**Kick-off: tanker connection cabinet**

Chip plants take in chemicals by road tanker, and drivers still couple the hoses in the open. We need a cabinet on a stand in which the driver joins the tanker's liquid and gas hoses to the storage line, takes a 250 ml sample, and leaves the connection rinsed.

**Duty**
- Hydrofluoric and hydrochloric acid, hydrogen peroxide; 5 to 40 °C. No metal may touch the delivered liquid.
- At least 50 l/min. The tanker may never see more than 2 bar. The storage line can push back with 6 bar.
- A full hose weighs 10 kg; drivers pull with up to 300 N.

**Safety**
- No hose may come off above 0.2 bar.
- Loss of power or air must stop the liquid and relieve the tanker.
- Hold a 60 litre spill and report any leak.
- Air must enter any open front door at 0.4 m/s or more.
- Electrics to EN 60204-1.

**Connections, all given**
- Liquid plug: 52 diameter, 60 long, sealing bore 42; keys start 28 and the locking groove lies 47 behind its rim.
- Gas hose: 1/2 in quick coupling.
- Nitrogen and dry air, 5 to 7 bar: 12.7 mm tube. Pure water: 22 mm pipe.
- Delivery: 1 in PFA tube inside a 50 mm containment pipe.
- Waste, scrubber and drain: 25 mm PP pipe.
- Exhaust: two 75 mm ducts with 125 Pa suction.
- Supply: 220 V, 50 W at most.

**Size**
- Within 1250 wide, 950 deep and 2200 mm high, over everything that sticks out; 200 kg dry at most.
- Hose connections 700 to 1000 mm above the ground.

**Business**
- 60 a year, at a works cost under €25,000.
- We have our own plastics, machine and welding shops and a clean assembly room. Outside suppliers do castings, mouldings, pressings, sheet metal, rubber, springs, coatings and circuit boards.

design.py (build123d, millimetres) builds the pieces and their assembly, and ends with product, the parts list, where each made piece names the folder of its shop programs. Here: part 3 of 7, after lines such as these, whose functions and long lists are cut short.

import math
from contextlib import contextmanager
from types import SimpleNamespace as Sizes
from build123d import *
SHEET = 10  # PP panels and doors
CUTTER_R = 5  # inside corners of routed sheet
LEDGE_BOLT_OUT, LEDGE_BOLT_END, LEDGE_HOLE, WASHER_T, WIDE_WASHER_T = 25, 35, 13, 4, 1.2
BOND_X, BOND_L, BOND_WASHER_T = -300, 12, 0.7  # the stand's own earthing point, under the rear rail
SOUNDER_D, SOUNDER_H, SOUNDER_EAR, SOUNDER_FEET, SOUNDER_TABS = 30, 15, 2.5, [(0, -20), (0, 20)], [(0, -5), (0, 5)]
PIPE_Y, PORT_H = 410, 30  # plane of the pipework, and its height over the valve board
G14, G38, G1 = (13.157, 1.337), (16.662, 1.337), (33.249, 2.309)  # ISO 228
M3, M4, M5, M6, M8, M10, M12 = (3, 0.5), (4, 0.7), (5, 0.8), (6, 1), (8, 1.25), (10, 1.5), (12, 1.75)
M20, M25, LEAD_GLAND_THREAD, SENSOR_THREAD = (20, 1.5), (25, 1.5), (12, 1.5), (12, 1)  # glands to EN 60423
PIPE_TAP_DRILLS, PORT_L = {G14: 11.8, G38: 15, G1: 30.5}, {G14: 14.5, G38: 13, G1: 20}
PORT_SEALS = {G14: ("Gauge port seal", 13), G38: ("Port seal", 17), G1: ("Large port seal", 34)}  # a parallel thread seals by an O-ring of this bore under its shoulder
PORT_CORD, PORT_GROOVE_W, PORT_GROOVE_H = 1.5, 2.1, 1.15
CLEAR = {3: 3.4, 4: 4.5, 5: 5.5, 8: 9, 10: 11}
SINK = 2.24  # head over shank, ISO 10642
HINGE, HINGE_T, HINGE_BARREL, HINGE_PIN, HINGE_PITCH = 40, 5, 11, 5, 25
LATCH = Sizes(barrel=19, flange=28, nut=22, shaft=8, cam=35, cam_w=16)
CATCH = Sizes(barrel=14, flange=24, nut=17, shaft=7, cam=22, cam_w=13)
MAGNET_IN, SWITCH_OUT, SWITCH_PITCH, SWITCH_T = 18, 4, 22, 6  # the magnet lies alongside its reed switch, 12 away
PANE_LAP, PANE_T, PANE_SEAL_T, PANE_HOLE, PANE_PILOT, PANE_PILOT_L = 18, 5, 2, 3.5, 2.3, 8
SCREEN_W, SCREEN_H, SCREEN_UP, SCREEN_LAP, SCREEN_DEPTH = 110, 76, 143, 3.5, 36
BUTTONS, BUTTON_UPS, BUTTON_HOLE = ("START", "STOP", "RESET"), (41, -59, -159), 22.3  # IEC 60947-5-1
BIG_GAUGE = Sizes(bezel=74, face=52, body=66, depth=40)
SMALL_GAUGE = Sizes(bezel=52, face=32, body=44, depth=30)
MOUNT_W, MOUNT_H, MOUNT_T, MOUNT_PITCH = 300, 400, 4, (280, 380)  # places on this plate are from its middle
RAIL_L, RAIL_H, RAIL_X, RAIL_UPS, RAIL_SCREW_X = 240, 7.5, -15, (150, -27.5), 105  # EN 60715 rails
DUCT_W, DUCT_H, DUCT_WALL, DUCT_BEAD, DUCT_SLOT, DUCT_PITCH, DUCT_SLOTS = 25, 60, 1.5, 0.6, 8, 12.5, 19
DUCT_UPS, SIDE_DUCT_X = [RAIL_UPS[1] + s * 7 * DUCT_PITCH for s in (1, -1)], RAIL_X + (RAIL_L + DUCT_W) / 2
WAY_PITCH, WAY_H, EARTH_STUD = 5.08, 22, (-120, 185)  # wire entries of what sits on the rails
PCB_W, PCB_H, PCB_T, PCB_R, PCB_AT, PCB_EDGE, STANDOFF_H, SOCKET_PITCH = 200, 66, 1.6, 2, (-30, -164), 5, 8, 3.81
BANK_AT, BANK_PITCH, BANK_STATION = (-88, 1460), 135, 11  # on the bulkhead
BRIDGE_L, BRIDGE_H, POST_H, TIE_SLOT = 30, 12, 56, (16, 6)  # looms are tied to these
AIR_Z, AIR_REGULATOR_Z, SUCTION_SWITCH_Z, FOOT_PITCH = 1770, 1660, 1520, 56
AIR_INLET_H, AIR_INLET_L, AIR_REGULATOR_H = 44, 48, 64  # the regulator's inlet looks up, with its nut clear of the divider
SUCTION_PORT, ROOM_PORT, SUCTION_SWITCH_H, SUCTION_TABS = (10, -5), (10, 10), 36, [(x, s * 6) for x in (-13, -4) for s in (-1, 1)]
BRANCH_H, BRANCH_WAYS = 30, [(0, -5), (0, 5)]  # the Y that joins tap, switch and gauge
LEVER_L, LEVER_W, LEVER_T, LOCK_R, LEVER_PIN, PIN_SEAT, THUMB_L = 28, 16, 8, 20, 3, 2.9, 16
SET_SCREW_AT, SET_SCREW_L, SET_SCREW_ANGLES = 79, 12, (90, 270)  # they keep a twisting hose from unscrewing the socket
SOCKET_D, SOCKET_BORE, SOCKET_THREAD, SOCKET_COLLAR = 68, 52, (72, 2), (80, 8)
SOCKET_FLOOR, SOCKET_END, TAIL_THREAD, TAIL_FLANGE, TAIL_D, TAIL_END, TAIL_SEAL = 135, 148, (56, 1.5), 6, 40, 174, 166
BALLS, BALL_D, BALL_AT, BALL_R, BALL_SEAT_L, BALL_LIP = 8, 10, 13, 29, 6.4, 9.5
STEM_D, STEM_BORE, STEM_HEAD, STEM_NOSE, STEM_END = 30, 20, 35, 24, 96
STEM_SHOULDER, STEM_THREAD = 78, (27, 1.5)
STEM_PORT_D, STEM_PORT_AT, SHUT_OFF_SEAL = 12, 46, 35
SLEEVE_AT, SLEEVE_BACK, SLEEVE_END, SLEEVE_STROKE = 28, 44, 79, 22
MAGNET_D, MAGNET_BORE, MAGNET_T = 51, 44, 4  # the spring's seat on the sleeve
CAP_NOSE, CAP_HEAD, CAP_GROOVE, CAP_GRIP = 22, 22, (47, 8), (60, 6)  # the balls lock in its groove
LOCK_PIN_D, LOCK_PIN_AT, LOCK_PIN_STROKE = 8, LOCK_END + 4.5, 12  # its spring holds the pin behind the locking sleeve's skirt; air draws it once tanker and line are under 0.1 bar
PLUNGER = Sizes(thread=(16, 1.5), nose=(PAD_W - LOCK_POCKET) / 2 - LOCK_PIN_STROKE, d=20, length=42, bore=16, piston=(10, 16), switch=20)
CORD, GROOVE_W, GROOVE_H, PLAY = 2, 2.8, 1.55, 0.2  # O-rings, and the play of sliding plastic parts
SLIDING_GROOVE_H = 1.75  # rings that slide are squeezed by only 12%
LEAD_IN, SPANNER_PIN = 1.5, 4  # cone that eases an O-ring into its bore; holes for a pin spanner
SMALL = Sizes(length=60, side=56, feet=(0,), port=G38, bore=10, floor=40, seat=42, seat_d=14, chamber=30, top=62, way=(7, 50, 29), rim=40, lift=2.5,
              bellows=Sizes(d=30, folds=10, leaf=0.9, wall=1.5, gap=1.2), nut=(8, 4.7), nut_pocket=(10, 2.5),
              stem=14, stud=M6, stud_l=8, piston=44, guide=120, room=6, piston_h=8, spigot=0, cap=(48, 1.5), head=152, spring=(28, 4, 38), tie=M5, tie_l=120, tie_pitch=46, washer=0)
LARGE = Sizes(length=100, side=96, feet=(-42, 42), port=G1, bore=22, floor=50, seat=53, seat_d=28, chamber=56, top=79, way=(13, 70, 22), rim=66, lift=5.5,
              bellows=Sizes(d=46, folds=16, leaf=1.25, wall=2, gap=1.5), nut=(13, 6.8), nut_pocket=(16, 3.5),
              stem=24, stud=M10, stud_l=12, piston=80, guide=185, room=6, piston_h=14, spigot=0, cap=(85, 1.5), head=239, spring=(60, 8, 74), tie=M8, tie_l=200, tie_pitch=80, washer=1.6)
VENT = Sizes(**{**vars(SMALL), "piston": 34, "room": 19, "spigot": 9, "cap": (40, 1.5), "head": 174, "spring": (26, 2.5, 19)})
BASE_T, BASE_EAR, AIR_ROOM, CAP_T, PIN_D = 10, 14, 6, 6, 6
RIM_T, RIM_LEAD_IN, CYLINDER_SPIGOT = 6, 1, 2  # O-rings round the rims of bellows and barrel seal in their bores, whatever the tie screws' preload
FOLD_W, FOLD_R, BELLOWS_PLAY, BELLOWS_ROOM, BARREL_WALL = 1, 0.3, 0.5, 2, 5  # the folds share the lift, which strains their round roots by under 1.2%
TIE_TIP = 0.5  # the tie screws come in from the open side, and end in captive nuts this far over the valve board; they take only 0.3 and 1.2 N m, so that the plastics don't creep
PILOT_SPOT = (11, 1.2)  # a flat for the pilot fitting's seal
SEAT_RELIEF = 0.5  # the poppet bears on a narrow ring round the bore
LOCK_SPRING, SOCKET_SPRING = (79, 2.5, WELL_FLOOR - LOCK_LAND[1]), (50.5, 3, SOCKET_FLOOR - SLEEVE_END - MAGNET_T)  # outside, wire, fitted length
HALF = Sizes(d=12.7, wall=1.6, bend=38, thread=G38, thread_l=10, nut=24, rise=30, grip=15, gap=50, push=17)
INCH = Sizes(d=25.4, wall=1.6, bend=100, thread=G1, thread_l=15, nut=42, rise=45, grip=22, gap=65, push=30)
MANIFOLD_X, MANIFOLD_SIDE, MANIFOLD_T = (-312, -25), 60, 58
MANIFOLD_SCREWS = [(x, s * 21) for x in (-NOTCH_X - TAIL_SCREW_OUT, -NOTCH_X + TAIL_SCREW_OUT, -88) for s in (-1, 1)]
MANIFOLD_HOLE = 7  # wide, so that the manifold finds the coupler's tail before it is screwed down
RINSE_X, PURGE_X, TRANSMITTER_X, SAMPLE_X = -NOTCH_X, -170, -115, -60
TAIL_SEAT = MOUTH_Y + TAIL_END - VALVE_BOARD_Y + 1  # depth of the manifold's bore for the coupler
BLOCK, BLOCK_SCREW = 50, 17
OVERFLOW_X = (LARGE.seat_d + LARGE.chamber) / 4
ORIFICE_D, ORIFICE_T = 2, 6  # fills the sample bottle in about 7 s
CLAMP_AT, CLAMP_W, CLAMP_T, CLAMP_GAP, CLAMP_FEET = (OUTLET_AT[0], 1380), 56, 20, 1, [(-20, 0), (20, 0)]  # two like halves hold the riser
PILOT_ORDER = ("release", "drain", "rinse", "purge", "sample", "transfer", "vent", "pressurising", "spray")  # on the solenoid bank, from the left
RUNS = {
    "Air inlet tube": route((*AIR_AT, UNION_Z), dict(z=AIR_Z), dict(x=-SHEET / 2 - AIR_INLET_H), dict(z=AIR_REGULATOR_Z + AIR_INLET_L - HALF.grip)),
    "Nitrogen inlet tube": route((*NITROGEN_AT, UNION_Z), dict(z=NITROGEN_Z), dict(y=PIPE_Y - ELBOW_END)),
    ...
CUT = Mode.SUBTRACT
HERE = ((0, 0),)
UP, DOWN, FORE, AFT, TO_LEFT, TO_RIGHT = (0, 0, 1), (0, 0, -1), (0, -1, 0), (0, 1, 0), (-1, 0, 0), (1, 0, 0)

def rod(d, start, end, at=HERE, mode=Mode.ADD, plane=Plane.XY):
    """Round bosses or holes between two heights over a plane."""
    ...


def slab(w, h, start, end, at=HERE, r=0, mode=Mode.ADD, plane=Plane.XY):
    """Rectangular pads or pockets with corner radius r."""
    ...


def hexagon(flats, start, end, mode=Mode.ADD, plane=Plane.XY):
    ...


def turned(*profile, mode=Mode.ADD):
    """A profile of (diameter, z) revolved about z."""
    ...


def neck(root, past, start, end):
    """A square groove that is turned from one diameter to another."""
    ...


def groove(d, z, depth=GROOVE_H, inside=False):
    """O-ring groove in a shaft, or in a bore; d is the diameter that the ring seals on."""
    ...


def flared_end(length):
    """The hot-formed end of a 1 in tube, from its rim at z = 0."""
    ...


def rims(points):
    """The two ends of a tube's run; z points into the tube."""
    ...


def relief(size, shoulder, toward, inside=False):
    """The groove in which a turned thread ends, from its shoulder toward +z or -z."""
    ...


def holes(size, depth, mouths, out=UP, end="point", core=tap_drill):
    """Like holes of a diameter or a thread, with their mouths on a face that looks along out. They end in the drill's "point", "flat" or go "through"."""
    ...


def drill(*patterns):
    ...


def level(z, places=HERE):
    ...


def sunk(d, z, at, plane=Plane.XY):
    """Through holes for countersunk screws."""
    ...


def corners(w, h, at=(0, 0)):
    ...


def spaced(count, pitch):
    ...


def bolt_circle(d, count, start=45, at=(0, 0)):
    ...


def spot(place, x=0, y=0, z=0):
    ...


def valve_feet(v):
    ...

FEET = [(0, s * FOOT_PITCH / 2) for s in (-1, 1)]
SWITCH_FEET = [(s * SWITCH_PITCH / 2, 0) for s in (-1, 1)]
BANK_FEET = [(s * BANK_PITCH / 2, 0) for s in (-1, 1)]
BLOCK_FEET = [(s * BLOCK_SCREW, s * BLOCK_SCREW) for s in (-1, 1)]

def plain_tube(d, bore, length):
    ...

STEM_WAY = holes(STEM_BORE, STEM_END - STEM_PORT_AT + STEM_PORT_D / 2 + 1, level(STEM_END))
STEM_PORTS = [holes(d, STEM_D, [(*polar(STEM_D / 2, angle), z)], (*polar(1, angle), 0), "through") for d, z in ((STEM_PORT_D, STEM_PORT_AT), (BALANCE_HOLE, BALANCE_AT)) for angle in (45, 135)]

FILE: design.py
STEM_SPANNER = holes(SPANNER_PIN, SPANNER_PIN, level(STEM_NOSE, bolt_circle(STEM_BORE, 2, 90)), DOWN)


def make_socket_stem():
    shank, thread_d = STEM_D - PLAY, STEM_THREAD[0]
    with BuildPart() as stem:
        turned((0, STEM_NOSE), (STEM_HEAD - 4, STEM_NOSE), (STEM_HEAD, STEM_NOSE + 2), (STEM_HEAD, SLEEVE_AT), (shank, SLEEVE_AT + (STEM_HEAD - shank) / 2),
               (shank, STEM_SHOULDER), (thread_d, STEM_SHOULDER), (thread_d, STEM_END - 1), (thread_d - 2, STEM_END), (0, STEM_END))
        relief(STEM_THREAD, STEM_SHOULDER, 1)
        groove(STEM_D, SHUT_OFF_SEAL, SLIDING_GROOVE_H)
        drill(STEM_WAY, *STEM_PORTS, STEM_SPANNER)
    return stem.part


def cap_grooves():
    return [(root, z - w / 2, z + w / 2) for (root, w), z in ((CAP_GROOVE, BALL_AT), (CAP_GRIP, -CAP_HEAD / 2))]


def make_socket_cap():
    nose = SOCKET_BORE - PLAY
    with BuildPart() as cap:  # its nose stops short of the stem, so that the socket stays shut
        turned((0, -CAP_HEAD), (SOCKET_D - 6, -CAP_HEAD), (SOCKET_D, 3 - CAP_HEAD), (SOCKET_D, 0), (nose, 0), (nose, CAP_NOSE - 3), (nose - 4, CAP_NOSE), (0, CAP_NOSE))
        for root, start, end in cap_grooves():
            neck(root, SOCKET_D, start, end)
    return cap.part


def coil_spring(outside, wire, fitted):
    return plain_tube(outside, outside - 2 * wire, fitted)  # the room that its coils take


def make_lock_spring():
    return coil_spring(*LOCK_SPRING)


def make_socket_spring():
    return coil_spring(*SOCKET_SPRING)


# Bellows valves: z rises from the valve board, the flow runs along +x

def piston_top(v):
    return v.guide + v.room + v.piston_h


def rim_seat(v):
    return v.top - RIM_T


def piston_foot(v):
    return rim_seat(v) + BELLOWS_ROOM


def fold_pitch(v):
    return 2 * v.bellows.leaf + v.bellows.gap + FOLD_W


def folds(v, inside):
    """The diameter of the roots of the bellows' dry or wetted grooves, and the heights of their middles."""
    b = v.bellows
    root, first = (b.d - 2 * b.wall, b.leaf + b.gap / 2) if inside else (v.stem + BELLOWS_PLAY + 2 * b.wall, fold_pitch(v) - FOLD_W / 2)
    return root, [piston_foot(v) + first + k * fold_pitch(v) for k in range(b.folds)]


def bellows_rim(v):
    return piston_foot(v) + v.bellows.folds * fold_pitch(v)


def spigot_foot(v):
    return bellows_rim(v) + RIM_T


def barrel_top(v):
    return spigot_foot(v) + CYLINDER_SPIGOT


def stem_seal_z(v):
    return barrel_top(v) + 7.5


def spring_seat(v):
    return piston_top(v) + v.spring[2]


def ties(v):
    return corners(v.tie_pitch, v.tie_pitch)


def nut_seat(v):
    return v.nut[1] + TIE_TIP


def nut_pockets(v):
    with BuildSketch() as pockets:
        with Locations(*ties(v)):
            RectangleRounded(v.nut[0] + PLAY, *v.nut_pocket)
    return pockets.sketch


def valve_base_holes(v):
    return [holes(CLEAR[d], BASE_T, level(0, at), DOWN, "through") for d, at in ((5, valve_feet(v)), (v.tie[0], ties(v)))]


def valve_base(v):
    with BuildPart() as base:
        slab(v.length, v.side + 2 * BASE_EAR, 0, BASE_T, r=CUTTER_R)
        extrude(nut_pockets(v), nut_seat(v), mode=CUT)
        drill(*valve_base_holes(v))
    return base.part


def gutter_r(v):
    return (v.seat_d + v.chamber) / 4


def outlet_way(v):
    """The slot from the gutter round the seat down to the outlet."""
    w, arc, _ = v.way
    with BuildSketch(Plane.XY.offset(v.floor)) as slot:
        SlotArc(CenterArc((0, 0), gutter_r(v), -arc / 2, arc), w)
    return slot.sketch


def valve_body_holes(v):
    half = v.length / 2
    inlet, outlet, drain, overflow = [(-half, 0, PORT_H)], [(half, 0, PORT_H)], [(0, v.side / 2, PORT_H)], [(OVERFLOW_X, -v.side / 2, PORT_H)]
    branches = [hole for mouth, out in ((drain, AFT), (overflow, FORE)) if v is LARGE  # before the seat, and behind it
                for hole in (holes(G38, PORT_L[G38], mouth, out), holes(SMALL.bore - 0.5, v.side / 2, mouth, out))]
    return [holes(v.bore, v.seat - PORT_H + v.bore / 2, level(v.seat), end="flat"), holes(CLEAR[v.tie[0]], v.top - BASE_T, level(v.top, ties(v)), end="through"),
            holes(v.port, PORT_L[v.port], inlet, TO_LEFT), holes(v.bore - 0.5, half, inlet, TO_LEFT),
            holes(v.port, PORT_L[v.port], outlet, TO_RIGHT), holes(v.bore, half - gutter_r(v), outlet, TO_RIGHT, "flat"), *branches]


def valve_body(v):
    with BuildPart() as body:
        slab(v.length, v.side, BASE_T, v.top)
        rod(v.rim, rim_seat(v), v.top, mode=CUT)
        chamfer(body.faces().sort_by(Axis.Z)[-1].edges().filter_by(GeomType.CIRCLE), RIM_LEAD_IN)
        rod(v.chamber, v.floor, v.top, mode=CUT)
        rod(v.seat_d, v.floor, v.seat)
        extrude(outlet_way(v), v.floor - v.way[2], dir=DOWN, mode=CUT)
        drill(*valve_body_holes(v))
    return body.part


def stud_hole(v):
    return holes(v.stud, v.stud_l + v.stud[1], level(piston_foot(v)), end="flat")


def bellows_blank(v):
    edge, bore, foot, rim = v.rim - PLAY, v.stem + BELLOWS_PLAY, piston_foot(v), bellows_rim(v)
    with BuildPart() as blank:
        turned((0, v.seat), (v.seat_d - 2 * SEAT_RELIEF, v.seat), (v.seat_d, v.seat + SEAT_RELIEF), (folds(v, inside=False)[0], foot), (v.bellows.d, foot), (v.bellows.d, rim),
               (edge, rim), (edge, rim + RIM_T), (bore, rim + RIM_T), (bore, foot), (0, foot))
        fillet(blank.edges().filter_by(GeomType.CIRCLE).filter_by_position(Axis.Z, foot - PLAY, foot + PLAY).sort_by(SortBy.RADIUS)[1], FOLD_W)
        groove(v.rim, rim + RIM_T / 2)
        drill(stud_hole(v))
    return blank.part


def valve_bellows(v):
    """Poppet, folds and rim in one unpierced piece, which is screwed onto the stem by its poppet. The stem backs the folds from inside."""
    blank, (root, wetted), (_, dry) = bellows_blank(v), folds(v, inside=False), folds(v, inside=True)
    with BuildPart() as bellows:
        add(blank)
        with BuildSketch(Plane.XZ) as grooves:
            with Locations(*[(v.bellows.d / 2, z) for z in wetted]):
                SlotOverall(v.bellows.d - root, FOLD_W)
            with Locations(*[((v.stem + BELLOWS_PLAY) / 2, z) for z in dry]):
                RectangleRounded(v.bellows.d - root, v.bellows.gap, FOLD_R)
        revolve(grooves.sketch, Axis.Z, mode=CUT)
    return bellows.part


def valve_barrel(v):
    with BuildPart() as barrel:  # houses the bellows, between body and cylinder
        rod(v.rim + 2 * BARREL_WALL, v.top, barrel_top(v))
        rod(v.rim - PLAY, rim_seat(v) + PLAY, v.top)
        chamfer(barrel.edges().group_by(Axis.Z)[0] + barrel.edges().group_by(Axis.Z)[-1], 0.5)
        rod(v.rim, bellows_rim(v), barrel_top(v), mode=CUT)
        chamfer(barrel.edges().group_by(Axis.Z)[-1].sort_by(SortBy.RADIUS)[0], RIM_LEAD_IN)
        rod(v.bellows.d + BELLOWS_ROOM, rim_seat(v), bellows_rim(v), mode=CUT)
        groove(v.rim, v.top - RIM_T / 2)
    return barrel.part


def cylinder_square(v):
    """Height at which the square foot ends; the tie screws' heads bear there."""
    return v.tie_l + TIE_TIP - v.washer


def cylinder_shoulder(v):
    return piston_top(v) + v.lift + v.spigot - 0.5


def cylinder_outline(v):
    with BuildSketch(Plane.XY.offset(barrel_top(v))) as outline:
        RectangleRounded(v.side, v.side, 4)
    return outline.sketch


def valve_cylinder_holes(v):
    pilot = [(v.side / 2, 0, v.guide + AIR_ROOM / 2)]
    return [holes(CLEAR[v.tie[0]], cylinder_square(v) - barrel_top(v), level(barrel_top(v), ties(v)), DOWN, "through"),
            *([] if v is VENT else [holes(*PILOT_SPOT, pilot, TO_RIGHT, "flat")]),
            holes(3 if v is VENT else M5, (v.side - v.piston) / 2 + 1, pilot, TO_RIGHT, "through"),  # pilot port; on the vent valve the spring room's breather
            holes(3, (v.side - v.stem) / 2 + 1, [(-v.side / 2, 0, barrel_top(v) + 3.5)], TO_LEFT, "through")]  # weep hole, between bellows and stem seal


def valve_cylinder(v):
    foot, shoulder = spigot_foot(v), cylinder_shoulder(v)
    with BuildPart() as cylinder:  # it seats on the barrel; its spigot backs the bellows' rim
        extrude(cylinder_outline(v), cylinder_square(v) - barrel_top(v))
        rod(v.side - 1, barrel_top(v), v.head)
        rod(v.rim - PLAY, foot, barrel_top(v))
        chamfer(cylinder.edges().group_by(Axis.Z)[0] + cylinder.edges().group_by(Axis.Z)[-1], 0.5)
        turned((0, foot), (v.stem, foot), (v.stem, v.guide - LEAD_IN), (v.stem + LEAD_IN, v.guide), (v.piston, v.guide),
               (v.piston, shoulder - LEAD_IN), (v.piston + LEAD_IN, shoulder), (v.cap[0], shoulder), (v.cap[0], v.head), (0, v.head), mode=CUT)
        relief(v.cap, shoulder, 1, inside=True)
        drill(*valve_cylinder_holes(v))
    return cylinder.part


def valve_piston(v):
    outside, wire, _ = v.spring
    with BuildPart() as piston:
        rod(v.stem - PLAY, piston_foot(v), piston_top(v))
        rod(v.piston - PLAY, piston_top(v) - v.piston_h, piston_top(v))
        if v is not VENT:
            rod(round(outside - 2 * wire - 1), piston_top(v), spring_seat(v) - v.lift - 1)  # guides the spring
            rod(PIN_D, piston_top(v), spring_seat(v) + CAP_T)  # stands out of the cap when the valve is open
        chamfer(piston.edges().group_by(Axis.Z)[0] + piston.edges().group_by(Axis.Z)[-1], 0.5)
        rod(v.stud[0], piston_foot(v) - v.stud_l, piston_foot(v))
        chamfer(piston.edges().group_by(Axis.Z)[0], 0.8 * v.stud[1])
        relief(v.stud, piston_foot(v), -1)
        groove(v.stem, stem_seal_z(v), SLIDING_GROOVE_H)
        groove(v.piston, piston_top(v) - v.piston_h / 2, SLIDING_GROOVE_H)
    return piston.part


def cap_top(v):
    return (v.head if v is VENT else spring_seat(v)) + CAP_T


def cap_spanner(v):
    return holes(SPANNER_PIN, SPANNER_PIN, level(cap_top(v), bolt_circle(v.piston - 2, 2, 90)))


def valve_cap(v):
    with BuildPart() as cap:  # its skirt ends the lift
        rod(v.cap[0], piston_top(v) + v.lift, v.head)
        rod(v.side - 1, v.head, cap_top(v))
        chamfer(cap.edges().group_by(Axis.Z)[0] + cap.edges().group_by(Axis.Z)[-1], 1)
        relief(v.cap, v.head, -1)
        rod(v.spring[0] + 2, 0, spring_seat(v), mode=CUT)
        rod(PIN_D + 1, spring_seat(v), spring_seat(v) + CAP_T, mode=CUT)  # also vents the spring room
        drill(cap_spanner(v))
    return cap.part


def make_valve_base():
    return valve_base(SMALL)


def make_valve_body():
    return valve_body(SMALL)


def make_valve_bellows():
    return valve_bellows(SMALL)


def make_valve_barrel():
    return valve_barrel(SMALL)


def make_valve_cylinder():
    return valve_cylinder(SMALL)


def make_valve_piston():
    return valve_piston(SMALL)


def make_valve_cap():
    return valve_cap(SMALL)


def make_valve_spring():
    return coil_spring(*SMALL.spring)


def make_vent_cylinder():
    return valve_cylinder(VENT)


def make_vent_piston():
    return valve_piston(VENT)


VENT_STOP = piston_top(VENT) + VENT.lift
VENT_CAP_SEAL = VENT_STOP + 4
VENT_PILOT = holes(M5, 8, level(cap_top(VENT)))
VENT_AIR_WAY = holes(VENT_PILOT.d, cap_top(VENT) - VENT_STOP, VENT_PILOT.mouths, end="through")
VENT_AIR_ROOM = holes(26, 2, level(VENT_STOP), DOWN)


def make_vent_cap():
    with BuildPart() as cap:  # leads the pilot air over the piston; its spigot ends the lift
        rod(VENT.cap[0], VENT_STOP + VENT.spigot, VENT.head)
        rod(VENT.side - 1, VENT.head, cap_top(VENT))
        chamfer(cap.edges().group_by(Axis.Z)[0] + cap.edges().group_by(Axis.Z)[-1], 1)
        rod(VENT.piston - PLAY, VENT_STOP, VENT.head)
        chamfer(cap.edges().group_by(Axis.Z)[0], 0.5)
        relief(VENT.cap, VENT.head, -1)
        groove(VENT.piston, VENT_CAP_SEAL)
        drill(VENT_PILOT, VENT_AIR_WAY, VENT_AIR_ROOM, cap_spanner(VENT))
    return cap.part


def make_vent_spring():
    return coil_spring(*VENT.spring)


def make_transfer_base():
    return valve_base(LARGE)


def make_transfer_body():
    return valve_body(LARGE)


def make_transfer_bellows():
    return valve_bellows(LARGE)


def make_transfer_barrel():
    return valve_barrel(LARGE)


def make_transfer_cylinder():
    return valve_cylinder(LARGE)


def make_transfer_piston():
    return valve_piston(LARGE)


def make_transfer_cap():
    return valve_cap(LARGE)


def make_transfer_spring():
    return coil_spring(*LARGE.spring)


# Manifold, blocks and tubes

MANIFOLD_WAY = holes(LARGE.bore, MANIFOLD_X[1] - RINSE_X + 4, [(MANIFOLD_X[1], 0, -PORT_H)], TO_RIGHT)


def manifold_holes():
    left, half, way_d = MANIFOLD_X[0], MANIFOLD_SIDE / 2, SMALL.bore - 0.5
    overflow = [(left, 0, -PORT_H)]
    branches, gauge = [(x, half, -PORT_H) for x in (RINSE_X, PURGE_X, SAMPLE_X)], [(TRANSMITTER_X, half, -PORT_H)]
    return [holes(G1, PORT_L[G1], MANIFOLD_WAY.mouths, TO_RIGHT), holes(LARGE.bore - 1, PORT_H - TAIL_SEAT, [(RINSE_X, 0, -TAIL_SEAT)]),
            holes(G38, PORT_L[G38], overflow, TO_LEFT), holes(way_d, RINSE_X - left, overflow, TO_LEFT),
            holes(G38, PORT_L[G38], branches, AFT), holes(G14, PORT_L[G14], gauge, AFT), holes(way_d, half, branches + gauge, AFT),
            holes(MANIFOLD_HOLE, MANIFOLD_T, level(-MANIFOLD_T, MANIFOLD_SCREWS), DOWN, "through")]


def make_manifold():
    left, right = MANIFOLD_X
    with BuildPart() as block:  # its back lies on z = 0, +y is up
        slab(right - left, MANIFOLD_SIDE, -MANIFOLD_T, 0, [((left + right) / 2, 0)])
        rod(TAIL_D, -TAIL_SEAT, 0, [(RINSE_X, 0)], CUT)
        chamfer(block.faces().sort_by(Axis.Z)[-1].edges().filter_by(GeomType.CIRCLE), LEAD_IN)
        drill(MANIFOLD_WAY, *manifold_holes())
    return block.part


def make_sample_orifice():
    return plain_tube(PIPE_TAP_DRILLS[G38] - PLAY, ORIFICE_D, ORIFICE_T)


def cross_block_holes():
    patterns = [holes(G14, PORT_L[G14], level(BLOCK)), holes(CLEAR[5], BLOCK, level(BLOCK, BLOCK_FEET), end="through")]
    for out in (TO_RIGHT, AFT, TO_LEFT, FORE):
        mouth = [(out[0] * BLOCK / 2, out[1] * BLOCK / 2, PORT_H)]
        patterns.append(holes(G38, PORT_L[G38], mouth, out))
        if out in (TO_RIGHT, AFT):
            patterns.append(holes(SMALL.bore - 0.5 * out[1], BLOCK - PORT_L[G38], mouth, out, "through"))
    return patterns


def make_cross_block():
    with BuildPart() as block:
        slab(BLOCK, BLOCK, 0, BLOCK)
        drill(*cross_block_holes())
    return block.part


def bent_tube(name, size=HALF, flared=False):
    """A tube along its run, with its first end at the origin."""
    points = [Vector(p) - Vector(RUNS[name][0]) for p in RUNS[name]]
    ends = rims(points)
    if flared:
        points[0], points[-1] = (rim.offset(size.grip).origin for rim in ends)
    with BuildPart() as tube:
        with BuildLine() as path:
            FilletPolyline(*points, radius=size.bend)
        with BuildSketch(rims(points)[0]):
            Circle(size.d / 2)
            Circle(size.d / 2 - size.wall, mode=CUT)
        sweep(path=path.wire())
        if flared:
            add([rim.location * flared_end(size.grip) for rim in ends])
    return tube.part


def link_length(size):
    return size.gap + 2 * size.grip


def make_link_tube():
    return plain_tube(HALF.d, HALF.d - 2 * HALF.wall, link_length(HALF))


def make_transfer_link_tube():
    with BuildPart() as tube:
        add(flared_end(link_length(INCH) / 2))
        mirror(about=Plane.XY.offset(link_length(INCH) / 2))
    return tube.part


def make_air_inlet_tube():
    return bent_tube("Air inlet tube")


def make_nitrogen_inlet_tube():
    return bent_tube("Nitrogen inlet tube")


def make_filter_tube():
    return bent_tube("Filter tube")


def make_purge_tube():
    return bent_tube("Purge tube")


def make_pressurising_tube():
    return bent_tube("Pressurising tube")


def make_tanker_tube():
    return bent_tube("Tanker tube")


def make_tanker_relief_tube():
    return bent_tube("Tanker relief tube")


def make_bypass_tube():
    return bent_tube("Bypass tube")


def make_outlet_relief_tube():
    return bent_tube("Outlet relief tube")


def make_vent_tube():
    return bent_tube("Vent tube")


def make_water_inlet_tube():
    return bent_tube("Water inlet tube")


def make_water_feed_tube():
    return bent_tube("Water feed tube")


def make_rinse_tube():
    return bent_tube("Rinse tube")


def make_gun_tube():
    return bent_tube("Gun tube")


def make_spray_tube():
    return bent_tube("Spray tube")


def make_sample_tube():
    return bent_tube("Sample tube")


def make_drain_tube():
    return bent_tube("Drain tube")


def make_line_relief_tube():
    return bent_tube("Line relief tube")


def make_transfer_tube():
    return bent_tube("Transfer tube", INCH, flared=True)


def make_riser_tube():
    return bent_tube("Riser tube", INCH, flared=True)


CLAMP_HOLES = holes(CLEAR[5], PORT_H, [(x, PORT_H, 0) for x, _ in CLAMP_FEET], AFT, "through")


def make_riser_clamp():
    with BuildPart() as half:  # the tube runs along z
        slab(CLAMP_W, PORT_H - CLAMP_GAP / 2, -CLAMP_T / 2, CLAMP_T / 2, [(0, PORT_H / 2 + CLAMP_GAP / 4)], 2)
        rod(INCH.d, -CLAMP_T / 2, CLAMP_T / 2, mode=CUT)
        drill(CLAMP_HOLES)
    return half.part


# Control plate

RAIL_PLACES = [Pos(RAIL_X, up) for up in RAIL_UPS]
DUCT_PLACES = [Pos(RAIL_X, up) for up in DUCT_UPS] + [Pos(SIDE_DUCT_X, RAIL_UPS[1]) * Rot(0, 0, 90)]
RAIL_FEET = [(s * RAIL_SCREW_X, 0) for s in (-1, 1)]
PCB_HOLES = [*corners(PCB_W - 2 * PCB_EDGE, PCB_H - 2 * PCB_EDGE), *HERE]
LAMPS = tuple(name + "_LAMP" for name in BUTTONS)
SENSED = ("COUPLED", "LOCKED", "LEAK_LOW", "LEAK_HIGH", "LIQUID")  # the three-wire sensors
RELAY_PINS = ("S34", "A2", "A1", "13", "23", "24")  # of either safety relay
GUARDS = ("suction", "right clear", "left clear", "right rear", "left rear", "leak", "stop")  # each has a contact in both channels of the first safety relay
CONTACTS = {guard: tuple(f"CH{channel}_{k + side}" for channel in (1, 2) for side in (0, 1)) for k, guard in enumerate(GUARDS)}  # the nets before and behind them
SOCKETS = {  # the interface board's pluggable terminals: middle, and nets from left to right
    "J1": ((72, 25), ("+24V_IN", "GND")),
    "J2": ((-32, 25), ("GND", *BUTTONS, "DOORS", *SENSED, "SUCTION", "ARMED", "SAMPLE_SHUT")),
    "J3": ((-72, 25), ("+24V", "GND", *LAMPS, "BUZZER")),
    "J4": ((8, 25), ("RESET", "GND", "+24V", "+24V", "+24V", "ARMED")),
    "J5": ((-70, -10), ("+24V", "GND", "+24V_S", "GND", *LAMPS, *BUTTONS)),
    "J6": ((-47, -25), CONTACTS["left rear"] + CONTACTS["right rear"]),
    "J7": ((0, -25), tuple(net for signal in SENSED for net in ("+24V_S", "GND", signal))),
    "J8": ((47, -25), CONTACTS["left clear"] + CONTACTS["right clear"]),
    "J9": ((77, -25), (*CONTACTS["suction"], "BUZZER", "GND")),
    "J10": ((84, 25), ("+24V_S", "GND")),
    "J11": ((56.5, 25), CONTACTS["suction"][::2] + CONTACTS["stop"][::2]),
    "J12": ((34, 25), ("RESET", "GND", "+24V", "ARMED", "+24V", "SAMPLE_SHUT")),
}

def make_mounting_plate():
    with BuildPart() as plate:
        slab(MOUNT_W, MOUNT_H, 0, MOUNT_T, r=CUTTER_R)
        rod(6.5, 0, MOUNT_T, corners(*MOUNT_PITCH), CUT)  # wide, for the battens' growth
        rod(M4[0], 0, MOUNT_T, [EARTH_STUD, *(tuple(spot(place, *at)[:2]) for place in RAIL_PLACES + DUCT_PLACES for at in RAIL_FEET)], CUT)
        rod(M3[0], 0, MOUNT_T, [(PCB_AT[0] + x, PCB_AT[1] + y) for x, y in PCB_HOLES], CUT)
    return plate.part


def tie_mount(height):
    """Stands on y = 0; the loom lies along its top, and the tie passes through the slot."""
    with BuildPart() as mount:
        with BuildSketch() as outline:
            Rectangle(BRIDGE_L, height, align=(Align.CENTER, Align.MIN))
            fillet(outline.vertices().group_by(Axis.Y)[-1], CUTTER_R)
            with Locations((0, height - TIE_SLOT[1])):
                SlotOverall(*TIE_SLOT, mode=CUT)
        extrude(amount=SHEET / 2, both=True)
    return mount.part


def make_tie_bridge():
    return tie_mount(BRIDGE_H)


def make_tie_post():
    return tie_mount(POST_H)


def make_interface_board():
    with BuildPart() as board:  # both guard channels, sensor inputs and leak relays
        slab(PCB_W, PCB_H, 0, PCB_T, r=PCB_R)
        rod(3.2, 0, PCB_T, PCB_HOLES, CUT)
    return board.part


# Standard parts

def headed_screw(d, length, head, key, key_depth):
    """head: the head's profile of (diameter, z), from the shank up."""
    with BuildPart() as screw:
        turned((0, -length), (0.8 * d, -length), (d, 0.1 * d - length), *head, (0, head[-1][1]))
        hexagon(key, head[-1][1] - key_depth, head[-1][1], CUT)
    return screw.part


def sunk_screw(d, length, key):
    return headed_screw(d, length, [(d, (1 - SINK) * d / 2), (SINK * d, 0)], key, 0.4 * d)


def cap_screw(length):
    return headed_screw(5, length, [(5, 0), (8.5, 0), (8.5, 4.5), (7.7, 5)], 4, 2.75)


def pan_screw(d, length, head, height):
    with BuildPart() as screw:
        turned((0, -length), (0.7 * d, -length), (d, 0.15 * d - length), (d, 0), (head, 0), (head, 0.45 * height), (0.6 * head, height), (0, height))
        for w, h in ((d, 0.2 * d), (0.2 * d, d)):
            slab(w, h, 0.45 * height, height, mode=CUT)
    return screw.part


def make_hinge_screw():
    return sunk_screw(4, 14, 2.5)


def make_water_plate_screw():
    return sunk_screw(4, 20, 2.5)


def make_valve_tie_screw():
    return cap_screw(SMALL.tie_l)


def make_transfer_tie_screw():
    return headed_screw(8, LARGE.tie_l, [(8, 0), (13, 0), (13, 7.2), (11.6, 8)], 6, 4.4)


def tie_nut(v):
    flats, height = v.nut
    with BuildPart() as nut:
        hexagon(flats, 0, height)
        rod(v.tie[0], 0, height, mode=CUT)
    return nut.part


def make_valve_tie_nut():
    return tie_nut(SMALL)


def make_transfer_tie_nut():
    return tie_nut(LARGE)


def make_mounting_screw():
    return cap_screw(20)


def make_block_screw():
    return cap_screw(60)


def make_manifold_screw():
    return cap_screw(70)


def make_flange_screw():
    return headed_screw(10, 50, [(10, 0), (17.5, 0), (17.5, 0.8), (15.9, 2.2), (12.5, 4.2), (7.5, 5.5)], 6, 3.5)


def make_rail_screw():
    return pan_screw(4, 6, 8, 3.1)


def make_earth_screw():
    return pan_screw(4, 8, 8, 3.1)


def make_earth_washer():
    return plain_tube(8, 4.3, 0.5)


def make_switch_screw():
    return pan_screw(3, 12, 5.6, 2.4)


def make_board_screw():
    return pan_screw(3, 6, 5.6, 2.4)


def make_pane_screw():
    return pan_screw(2.9, 13, 5.5, 2.4)


def make_sounder_screw():
    return pan_screw(2.9, 9.5, 5.5, 2.4)


def hexagon_bolt(length, size=M8, flats=13, head=5.3):
    with BuildPart() as bolt:
        rod(size[0], -length, 0)
        hexagon(flats, 0, head)
    return bolt.part


def make_ledge_bolt():
    return hexagon_bolt(25)


def make_stay_bolt():
    return hexagon_bolt(35)


def make_bonding_bolt():
    return hexagon_bolt(10, M6, 10, 4)


def make_tie_washer():
    return plain_tube(16, 8.4, LARGE.washer)


def make_ledge_washer():
    return plain_tube(21, 8.4, WASHER_T)


def make_wide_washer():
    return plain_tube(15, 5.3, WIDE_WASHER_T)


def make_bonding_washer():
    return plain_tube(11, 6.4, BOND_WASHER_T)


def make_bonding_boss():
    return plain_tube(16, M6[0], BOND_L)


def make_set_screw():
    with BuildPart() as screw:
        turned((0, 1 - SET_SCREW_L), (3, -SET_SCREW_L), (M6[0], 1.5 - SET_SCREW_L), (M6[0], 0), (0, 0))
        hexagon(3, -3.5, 0, CUT)
    return screw.part


def make_standoff():
    with BuildPart() as post:
        hexagon(5.5, 0, STANDOFF_H)
        rod(3, -5, 0)
        rod(3, STANDOFF_H - 6, STANDOFF_H, mode=CUT)
    return post.part


def make_lever_pin():
    with BuildPart() as pin:
        rod(LEVER_PIN, 0, LEVER_W)
    return pin.part


def make_thumb_screw():
    with BuildPart() as screw:
        rod(M4[0], -THUMB_L, 0)
        rod(12, 0, 3.5)
        rod(1.2, 0, 3.5, bolt_circle(12, 12), CUT)
    return screw.part


def make_damper_screw():
    return make_thumb_screw()


def make_locking_ball():
    with BuildPart() as ball:
        Sphere(BALL_D / 2)
    return ball.part


def o_ring(bore, cord=CORD):
    with BuildPart() as ring:
        Torus((bore + cord) / 2, cord / 2)
    return ring.part


def make_gauge_port_seal():
    return o_ring(PORT_SEALS[G14][1], PORT_CORD)


def make_port_seal():
    return o_ring(PORT_SEALS[G38][1], PORT_CORD)


def make_large_port_seal():
    return o_ring(PORT_SEALS[G1][1], PORT_CORD)


def make_valve_stem_seal():
    return o_ring(10)


def make_valve_piston_seal():
    return o_ring(40)


def make_valve_rim_seal():
    return o_ring(37)


def make_vent_piston_seal():
    return o_ring(30)


def make_vent_cap_seal():
    return o_ring(31)


def make_transfer_stem_seal():
    return o_ring(20)


def make_transfer_piston_seal():
    return o_ring(76)


def make_transfer_rim_seal():
    return o_ring(63)


def make_shut_off_seal():
    return o_ring(STEM_D - 2 * SLIDING_GROOVE_H)  # stretched by 6%, so that the flow can't lift it from its groove


def make_plug_seal():
    return o_ring(38)


def make_sleeve_seal():
    return o_ring(39)


def make_divider_seal():
    return o_ring(12)


def make_hood_seal():
    return o_ring(12)


def make_tail_seal():
    return o_ring(37)


# Bought door fittings

def hinge_leaf(side, knuckles):
    axis = [(HINGE_BARREL / 2, 0)]
    slab((HINGE - HINGE_BARREL) / 2 - 0.3, HINGE, 0, HINGE_T, [(side * ((HINGE + HINGE_BARREL) / 4 + 0.15), 0)], 1.5)
    sunk(4, HINGE_T, [(side * HINGE_PITCH / 2, s * HINGE_PITCH / 2) for s in (-1, 1)])
    for y0, y1 in knuckles:
        rod(HINGE_BARREL - PLAY, y0, y1, axis, plane=Plane.ZX)
        slab(6, y1 - y0, 0, HINGE_T, [(side * 4.5, (y0 + y1) / 2)])


def make_fixed_hinge_leaf():
    with BuildPart() as leaf:
        hinge_leaf(-1, [(-HINGE / 2, -HINGE / 4), (HINGE / 4, HINGE / 2)])
        rod(HINGE_PIN, -HINGE / 2, HINGE / 2, [(HINGE_BARREL / 2, 0)], plane=Plane.ZX)
    return leaf.part


def make_moving_hinge_leaf():
    with BuildPart() as leaf:
        hinge_leaf(1, [(0.05 - HINGE / 4, HINGE / 4 - 0.05)])
        rod(HINGE_PIN + 0.05, -HINGE / 2, HINGE / 2, [(HINGE_BARREL / 2, 0)], CUT, Plane.ZX)
    return leaf.part


def latch_housing(k):
    with BuildPart() as housing:
        turned((k.shaft + 0.1, -17), (k.barrel, -17), (k.barrel, 0), (k.flange, 0), (k.flange, 3), (k.flange - 2, 4), (k.shaft + 0.1, 4))
    return housing.part


def ring_nut(flats, thread, height):
    with BuildPart() as nut:
        hexagon(flats, -height, 0)
        rod(thread, -height, 0, mode=CUT)
    return nut.part


def latch_shaft(k):
    rod(k.shaft, -17.1, 5)
    slab(4.5, 4.5, -2 * SHEET - 3, 0)


def latch_cam(k):
    face = -2 * SHEET
    with BuildPart() as cam:
        with BuildSketch(Plane.XY.offset(face)):
            with Locations(((k.cam - k.cam_w / 2) / 2, 0)):
                SlotOverall(k.cam + k.cam_w / 2, k.cam_w)
        extrude(amount=-3)
        top = cam.faces().sort_by(Axis.Z)[-1]
        chamfer(top.edges(), k.cam_w / 2 - 1.5, 2.4, reference=top)  # the ramp draws the door onto its gasket
        rod(k.cam_w - 3.5, face - 3, -17.1)
        slab(4.5, 4.5, face - 3, 0, mode=CUT)
    return cam.part


def make_latch_housing():
    return latch_housing(LATCH)


def make_latch_nut():
    return ring_nut(LATCH.nut, LATCH.barrel, 5)


def make_latch_knob():
    with BuildPart() as knob:
        rod(24, 4.05, 23)
        fillet(knob.edges().group_by(Axis.Z)[-1], 3)
        slab(26, 11, 4.05, 12, [(15, 0)], 5)
        latch_shaft(LATCH)
    return knob.part


def make_latch_cam():
    return latch_cam(LATCH)


def make_catch_housing():
    return latch_housing(CATCH)


def make_catch_nut():
    return ring_nut(CATCH.nut, CATCH.barrel, 4)


def make_catch_knob():
    with BuildPart() as knob:
        with BuildSketch(Plane.XZ) as wing:
            Polygon((-9, 8), (9, 8), (22, 15), (22, 26), (-22, 26), (-22, 15), align=None)
            fillet(wing.vertices().group_by(Axis.Y)[-1], 8)
        extrude(amount=4, both=True)
        rod(20, 4.05, 12)
        latch_shaft(CATCH)
    return knob.part


def make_catch_cam():
    return latch_cam(CATCH)


def make_door_switch():
    with BuildPart() as switch:
        slab(30, 11, 0, SWITCH_T, r=1.5)
        rod(CLEAR[3], 0, SWITCH_T, SWITCH_FEET, CUT)
    return switch.part


def make_door_magnet():
    return make_door_switch()


# Bought panel parts

def gauge_case(g):
    with BuildPart() as case:
        turned((0, -g.depth), (g.body, -g.depth), (g.body, 0), (g.bezel, 0), (g.bezel, 3), (g.bezel - 6, 6), (g.face, 6), (g.face, 0), (0, 0))
        rod(10, -g.depth - 12, -g.depth)
        rod(4.2, -g.depth - 12, -g.depth, mode=CUT)  # push-in port
    return case.part


def gauge_dial(g):
    with BuildPart() as dial:
        rod(g.face, 0, 1)
        rod(2, 1, 3)  # the pointer's arbor
        with BuildSketch(Plane.XY.offset(1)):
            with PolarLocations(0.41 * g.face, 11, -45, 270, endpoint=True):
                Rectangle(0.1 * g.face, 0.7)
        extrude(amount=-0.3, mode=CUT)
    return dial.part


def gauge_pointer(g):
    with BuildPart() as pointer:
        rod(4, 1, 3)
        slab(0.5 * g.face, 1.2, 2, 2.6, [(0.13 * g.face, 0)])
        rod(2, 1, 3, mode=CUT)
    return pointer.part


def gauge_lens(g):
    with BuildPart() as lens:
        rod(g.face, 4, 5.5)
    return lens.part


def make_suction_gauge_case():
    return gauge_case(BIG_GAUGE)


def make_suction_gauge_dial():
    return gauge_dial(BIG_GAUGE)


def make_suction_gauge_pointer():
    return gauge_pointer(BIG_GAUGE)


def make_suction_gauge_lens():
    return gauge_lens(BIG_GAUGE)


def make_suction_gauge_nut():
    return ring_nut(BIG_GAUGE.body + 8, BIG_GAUGE.body, 6)


def make_pressure_gauge_case():
    return gauge_case(SMALL_GAUGE)


def make_pressure_gauge_dial():
    return gauge_dial(SMALL_GAUGE)


def make_pressure_gauge_pointer():
    return gauge_pointer(SMALL_GAUGE)


def make_pressure_gauge_lens():
    return gauge_lens(SMALL_GAUGE)


def make_pressure_gauge_nut():
    return ring_nut(SMALL_GAUGE.body + 8, SMALL_GAUGE.body, 6)


def make_emergency_stop_body():
    with BuildPart() as body:
        rod(29.5, 0, 11)
        fillet(body.edges().group_by(Axis.Z)[-1], 1.2)
        rod(22, -13, 0)
        rod(18, -18, 0)
        rod(18.2, -1, 11, mode=CUT)
    return body.part


def make_emergency_stop_head():
    with BuildPart() as head:
        rod(40, 20, 39)
        fillet(head.edges().group_by(Axis.Z)[-1], 9.5)
        rod(18, 4, 20)
    return head.part


def make_emergency_stop_nut():
    return ring_nut(27, 22, 6)


def make_emergency_stop_contacts():
    with BuildPart() as contacts:
        slab(29.5, 29.5, -19, -13, r=2)
        rod(18, -18, -13, mode=CUT)
        slab(9.7, 38, -47, -19, [(-5, 0), (5, 0)])
        slab(4.5, 12, -41.25, -36.75, corners(10, 38), mode=CUT)  # wire entries
    return contacts.part


def make_stop_legend():
    return plain_tube(60, BUTTON_HOLE, 1)


def make_button_body():
    with BuildPart() as body:
        turned((0, -34), (18, -34), (18, -20), (22, -20), (22, 0), (25, 0), (25, 1), (22, 2.5), (17.2, 2.5), (17.2, -8), (0, -8))
        slab(2.8, 0.5, -41, -34, corners(8, 8))  # contact and lamp tabs
    return body.part


def make_button_cap():
    with BuildPart() as cap:
        rod(17, -6, 2.5)
    return cap.part


def make_button_nut():
    return ring_nut(25, 22, 4)


def network_jack(at, start, end):
    slab(11.9, 6.9, start, end, [at], mode=CUT)  # RJ45, IEC 60603-7
    slab(6.2, 4.4, start, end, [(at[0], at[1] - 4)], mode=CUT)


def make_touch_panel():
    with BuildPart() as case:
        slab(SCREEN_W, SCREEN_H, 0, 2, r=3)
        slab(SCREEN_W - 2 * SCREEN_LAP - 0.6, SCREEN_H - 2 * SCREEN_LAP - 0.6, -SCREEN_DEPTH, 0, r=4)
        slab(SCREEN_W - 6, SCREEN_H - 6, 1, 2, r=1, mode=CUT)
        network, (x, y) = PANEL_SOCKETS
        network_jack(network, -SCREEN_DEPTH, 13 - SCREEN_DEPTH)
        slab(10.4, 7, -SCREEN_DEPTH, 8 - SCREEN_DEPTH, [(x, y)], mode=CUT)  # header for a pluggable terminal of 5.08 pitch
        slab(1, 1, 1 - SCREEN_DEPTH, 8 - SCREEN_DEPTH, [(x + side, y) for side in spaced(2, WAY_PITCH)])
    return case.part


def make_touch_screen():
    with BuildPart() as screen:
        slab(SCREEN_W - 6, SCREEN_H - 6, 1, 2, r=1)
    return screen.part


def make_touch_panel_clamp():
    with BuildPart() as clamp:
        slab(SCREEN_W + 6, SCREEN_H + 6, -8, 0, r=6)
        slab(SCREEN_W - 2 * SCREEN_LAP - 0.6, SCREEN_H - 2 * SCREEN_LAP - 0.6, -8, 0, r=4, mode=CUT)
    return clamp.part


def make_din_rail():
    with BuildPart() as rail:
        slab(RAIL_L, 27, 0, RAIL_H)
        slab(RAIL_L, 35, RAIL_H - 1, RAIL_H)
        slab(RAIL_L, 25, 1, RAIL_H, mode=CUT)
        rod(CLEAR[4], 0, 1, RAIL_FEET, CUT)
    return rail.part


def make_wiring_duct():
    with BuildPart() as duct:
        slab(RAIL_L, DUCT_W, 0, DUCT_H)
        slab(RAIL_L, DUCT_W - 2 * DUCT_WALL, DUCT_WALL, DUCT_H - DUCT_WALL, mode=CUT)
        slab(RAIL_L, DUCT_W - 2 * (DUCT_WALL + DUCT_BEAD), DUCT_WALL, DUCT_H, mode=CUT)
        slab(DUCT_SLOT, DUCT_W, 8, DUCT_H, [(x, 0) for x in spaced(DUCT_SLOTS, DUCT_PITCH)], mode=CUT)
        rod(CLEAR[4], 0, DUCT_WALL, RAIL_FEET, CUT)
    return duct.part


def make_duct_cover():
    lip, catch = DUCT_W / 2 - DUCT_WALL - DUCT_BEAD, DUCT_H - DUCT_WALL
    with BuildPart() as cover:  # flush, with barbs that clip under the beads of the fingers
        with BuildSketch(Plane.YZ):
            Polygon((lip - 1, DUCT_H), (lip - 1, catch - 2), (lip - 0.2, catch - 2), (lip + DUCT_BEAD, catch), (lip, catch), (lip, DUCT_H), align=None)
            mirror(about=Plane.YZ)
        extrude(amount=RAIL_L / 2, both=True)
        slab(RAIL_L, DUCT_W, DUCT_H, DUCT_H + DUCT_WALL)
    return cover.part


MODULES = {  # width, height, depth over the rail, terminals a side
    "Leakage breaker": (35.6, 85, 68, 2), "Power supply": (40, 90, 95, 3), "Safety relay": (45, 90, 110, 8), "Earth terminal": (10.2, 48, 42, 2),
    "Terminal": (5.2, 48, 42, 1), "Rail stop": (8, 45, 30, 0), "Controller": (110, 100, 70, 18), "Digital module": (50, 100, 70, 9), "Analogue module": (45, 100, 70, 7),
}
PLANT_SIGNALS = ("+24V_PLANT", "PERMIT", "TANK_FULL", "ALARM", "GND")  # the plant's own cable comes to the upper side of their terminals
ROWS = ((-114, ["Rail stop", "Earth terminal", "Leakage breaker", "Power supply", *["Terminal"] * len(PLANT_SIGNALS), "Safety relay", "Safety relay", "Rail stop"]),  # left end, and what follows it
        (-130, ["Rail stop", "Controller", "Digital module", "Analogue module", "Rail stop"]))
TOGGLE_D, TOGGLE_W, TOGGLE_SUNK, TOGGLE_THROW = 14, 28, 2, 70  # the breaker is also the isolator
NETWORK_SOCKET, PANEL_SOCKETS = (-40, 0), [(-25, -20), (15, -20)]
BANK_OUTLETS, BANK_PLUG, BANK_INLET = [(x + 8, -20) for x in spaced(len(PILOT_ORDER), BANK_STATION)], (-50.5, 8), (-25, 28, 12)


def module_ways(name):
    w, _, _, ways = MODULES[name]
    return spaced(ways, w / 2 if name == "Leakage breaker" else WAY_PITCH)


def rail_module(name):
    w, h, depth, ways = MODULES[name]
    shoulder = round(0.7 * depth)
    with BuildPart() as case:
        slab(w, h, -5, shoulder)
        slab(w, h / 2, shoulder, depth)
        slab(w, 35, -1, 0, mode=CUT)
        slab(w, 31, -5, 0, mode=CUT)
        if ways:
            rod(3.6, shoulder - 3, shoulder, [(x, s * 0.4 * h) for x in module_ways(name) for s in (-1, 1)], CUT)
            slab(3.6, 12, WAY_H - 1.8, WAY_H + 1.8, [(x, s * h / 2) for x in module_ways(name) for s in (-1, 1)], mode=CUT)
        if name == "Leakage breaker":
            rod(TOGGLE_D + PLAY, -TOGGLE_W / 2 - PLAY, TOGGLE_W / 2 + PLAY, [(0, depth - TOGGLE_SUNK)], CUT, Plane.YZ)
        if name == "Controller":
            network_jack(NETWORK_SOCKET, depth - 13, depth)
    return case.part


def make_leakage_breaker():
    return rail_module("Leakage breaker")


def make_breaker_toggle():
    with BuildPart() as toggle:
        rod(TOGGLE_D, -TOGGLE_W / 2, TOGGLE_W / 2, plane=Plane.YZ)
        slab(TOGGLE_W, 4, 0, 16, r=1)
    return toggle.part


def make_power_supply():
    return rail_module("Power supply")


def make_safety_relay():
    return rail_module("Safety relay")


def make_earth_terminal():
    return rail_module("Earth terminal")


def make_terminal():
    return rail_module("Terminal")


def make_rail_stop():
    return rail_module("Rail stop")


def make_controller():
    return rail_module("Controller")


def make_digital_module():
    return rail_module("Digital module")


def make_analogue_module():
    return rail_module("Analogue module")


def make_solenoid_bank():
    x, top, height = BANK_INLET
    with BuildPart() as bank:
        slab(BANK_PITCH + 12, 30, 0, BASE_T, r=3)
        slab(BANK_PITCH - 16, 2 * top, 0, 24)
        slab(10, 38, 24, 56, [(x, 9) for x, _ in BANK_OUTLETS])
        slab(16, 38, 24, 40, [BANK_PLUG])
        slab(9, 26, 34, 40, [BANK_PLUG], 2, CUT)  # D-sub socket
        rod(9, 24, 36, BANK_OUTLETS)
        rod(4.2, 24, 36, BANK_OUTLETS, CUT)
        rod(6.2, top - 12, top, [(height, x)], CUT, Plane.ZX)
        rod(CLEAR[5], 0, BASE_T, BANK_FEET, CUT)
    return bank.part


def foot(z=0):
    slab(30, FOOT_PITCH + 14, z, z + 10, r=4)
    rod(CLEAR[5], z, z + 10, FEET, CUT)


def make_air_regulator():
    with BuildPart() as body:
        foot()
        slab(40, 40, 0, AIR_REGULATOR_H, r=4)
        rod(22, 20, 42, [(0, 32)], plane=Plane.YZ)
        rod(32, 42, 68, [(0, 32)], plane=Plane.YZ)
        inlet = Plane((0, 0, AIR_INLET_H), z_dir=TO_LEFT)
        rod(18, 0, AIR_INLET_L, plane=inlet)
        hexagon(22, 20, 27, plane=inlet)
        hexagon(22, AIR_INLET_L - 17, AIR_INLET_L, plane=inlet)  # compression nut
        rod(HALF.d, AIR_INLET_L - HALF.grip, AIR_INLET_L, mode=CUT, plane=inlet)
        rod(6.2, AIR_REGULATOR_H - 12, AIR_REGULATOR_H, [(8, 0)], CUT)  # outlet
        rod(4.2, AIR_REGULATOR_H - 12, AIR_REGULATOR_H, [(-8, 0)], CUT)  # gauge port
    return body.part


def make_suction_switch():
    top = SUCTION_SWITCH_H
    with BuildPart() as body:
        foot()
        rod(44, 0, top)
        fillet(body.edges().group_by(Axis.Z)[-1], 3)
        rod(M5[0], top - 6, top, [SUCTION_PORT], CUT)
        rod(3, top - 12, top, [ROOM_PORT], CUT)  # the other side of its diaphragm is open to the control box, which breathes the room's air
        slab(0.8, 6.3, top, top + 8, SUCTION_TABS)
    return body.part


def make_suction_branch():
    with BuildPart() as body:
        screw_in_unit(5, 4, 10, 9.8, 10, 2.5)
        slab(20, 10, 8, BRANCH_H, r=4.5)
        slab(12.5, 2.5, 10, 12.5, r=1, mode=CUT)
        rod(2.5, 0, 11, mode=CUT)
        rod(2.4, 11, BRANCH_H, BRANCH_WAYS, CUT)
        rod(4.2, BRANCH_H / 2, BRANCH_H, BRANCH_WAYS, CUT)
    return body.part


def cable_gland(grip, d=M20[0]):
    with BuildPart() as gland:
        turned((0, -8), (d, -8), (d, 0), (d + 1, 0), (d + 1, 8), (d + 4, 8), (d + 4, 21), (0.8 * d, 27), (0, 27))
        hexagon(d + 5, 0, 6.5)
        hexagon(d + 5, 7.5, 17)
        rod(0.65 * d, -8, 5, mode=CUT)
        rod(grip, 5, 20, mode=CUT)  # its insert, tightened
        rod(0.65 * d, 20, 27, mode=CUT)
    return gland.part


def make_lead_gland():
    return cable_gland(4.5, LEAD_GLAND_THREAD[0])


def make_cable_gland():
    return cable_gland(6)


def make_twin_gland():
    return cable_gland(9)


def make_loom_gland():
    return cable_gland(12)


def make_sensor_gland():
    return cable_gland(14.5, M25[0])


def make_breather():
    with BuildPart() as vent:  # lets out the solenoids' spent air, and gives suction gauge and switch the room's pressure
        screw_in_unit(M20[0], 8, 24, 22, 15, 12, through=False)
        rod(3, -12, 12, [(0, 2.5)], CUT, Plane.XZ)
    return vent.part


def make_sounder():
    with BuildPart() as case:  # its mouth lies under the hole in the roof
        rod(SOUNDER_D, 0, SOUNDER_H)
        fillet(case.edges().group_by(Axis.Z)[-1], 2)
        slab(11, 51, 0, SOUNDER_EAR, r=5)
        rod(PANE_HOLE, 0, SOUNDER_EAR, SOUNDER_FEET, CUT)
        rod(6, 0, 5, mode=CUT)
        slab(2.8, 0.5, SOUNDER_H, SOUNDER_H + 7, SOUNDER_TABS)
    return case.part


def make_capacitive_sensor():
    with BuildPart() as sensor:
        rod(SENSOR_THREAD[0], 0, 55)
        rod(10, 55, 68)
    return sensor.part


def make_magnetic_sensor():
    return make_capacitive_sensor()


def make_sleeve_magnet():
    return plain_tube(MAGNET_D, MAGNET_BORE, MAGNET_T)


def make_lock_plunger():
    front_stop, back = PLUNGER.piston
    with BuildPart() as case:  # its spring lies behind the piston
        rod(PLUNGER.thread[0], -PLUNGER.nose, 0)
        hexagon(PLUNGER.d + 1, 0, 8)
        rod(PLUNGER.d, 0, PLUNGER.length)
        rod(LOCK_PIN_D + 0.1, -PLUNGER.nose, front_stop, mode=CUT)
        rod(PLUNGER.bore, front_stop, back + LOCK_PIN_STROKE, mode=CUT)
        rod(M5[0], PLUNGER.length - 6, PLUNGER.length, mode=CUT)
    return case.part


def make_lock_pin():
    with BuildPart() as pin:
        rod(LOCK_PIN_D, -PLUNGER.nose - LOCK_PIN_STROKE, PLUNGER.piston[0])
        chamfer(pin.edges().group_by(Axis.Z)[0], 1)
        rod(PLUNGER.bore - 0.1, *PLUNGER.piston)
    return pin.part


LOCK_SWITCH_LEAD = (PLUNGER.d / 2 + 4, 0, 20)


def make_lock_switch():
    x, y, length = LOCK_SWITCH_LEAD
    with BuildPart() as switch:  # made only while the pin is right out, which it can't be unless the locking sleeve is home
        rod(PLUNGER.d + 2, 0, 8)
        slab(9, 7, 0, length, [(x, y)])
        rod(PLUNGER.d, 0, length, mode=CUT)
    return switch.part


def make_sensor_nut():
    return ring_nut(17, SENSOR_THREAD[0], 4)


# Bought fluid parts

def ribbed_nut(d, back, mouth, plane=Plane.XY):
    rod(d, back, mouth, plane=plane)
    rod(d / 8, back + 3, mouth, bolt_circle(d + 1, 6, 30), CUT, plane)


def compression_end(mouth, plane=Plane.XY):
    """A nut with gripper ring and ferrule, drawn tight on a 1/2 in tube."""
    ribbed_nut(HALF.nut, mouth - HALF.grip - 5, mouth, plane)
    rod(HALF.d, mouth - HALF.grip, mouth, mode=CUT, plane=plane)
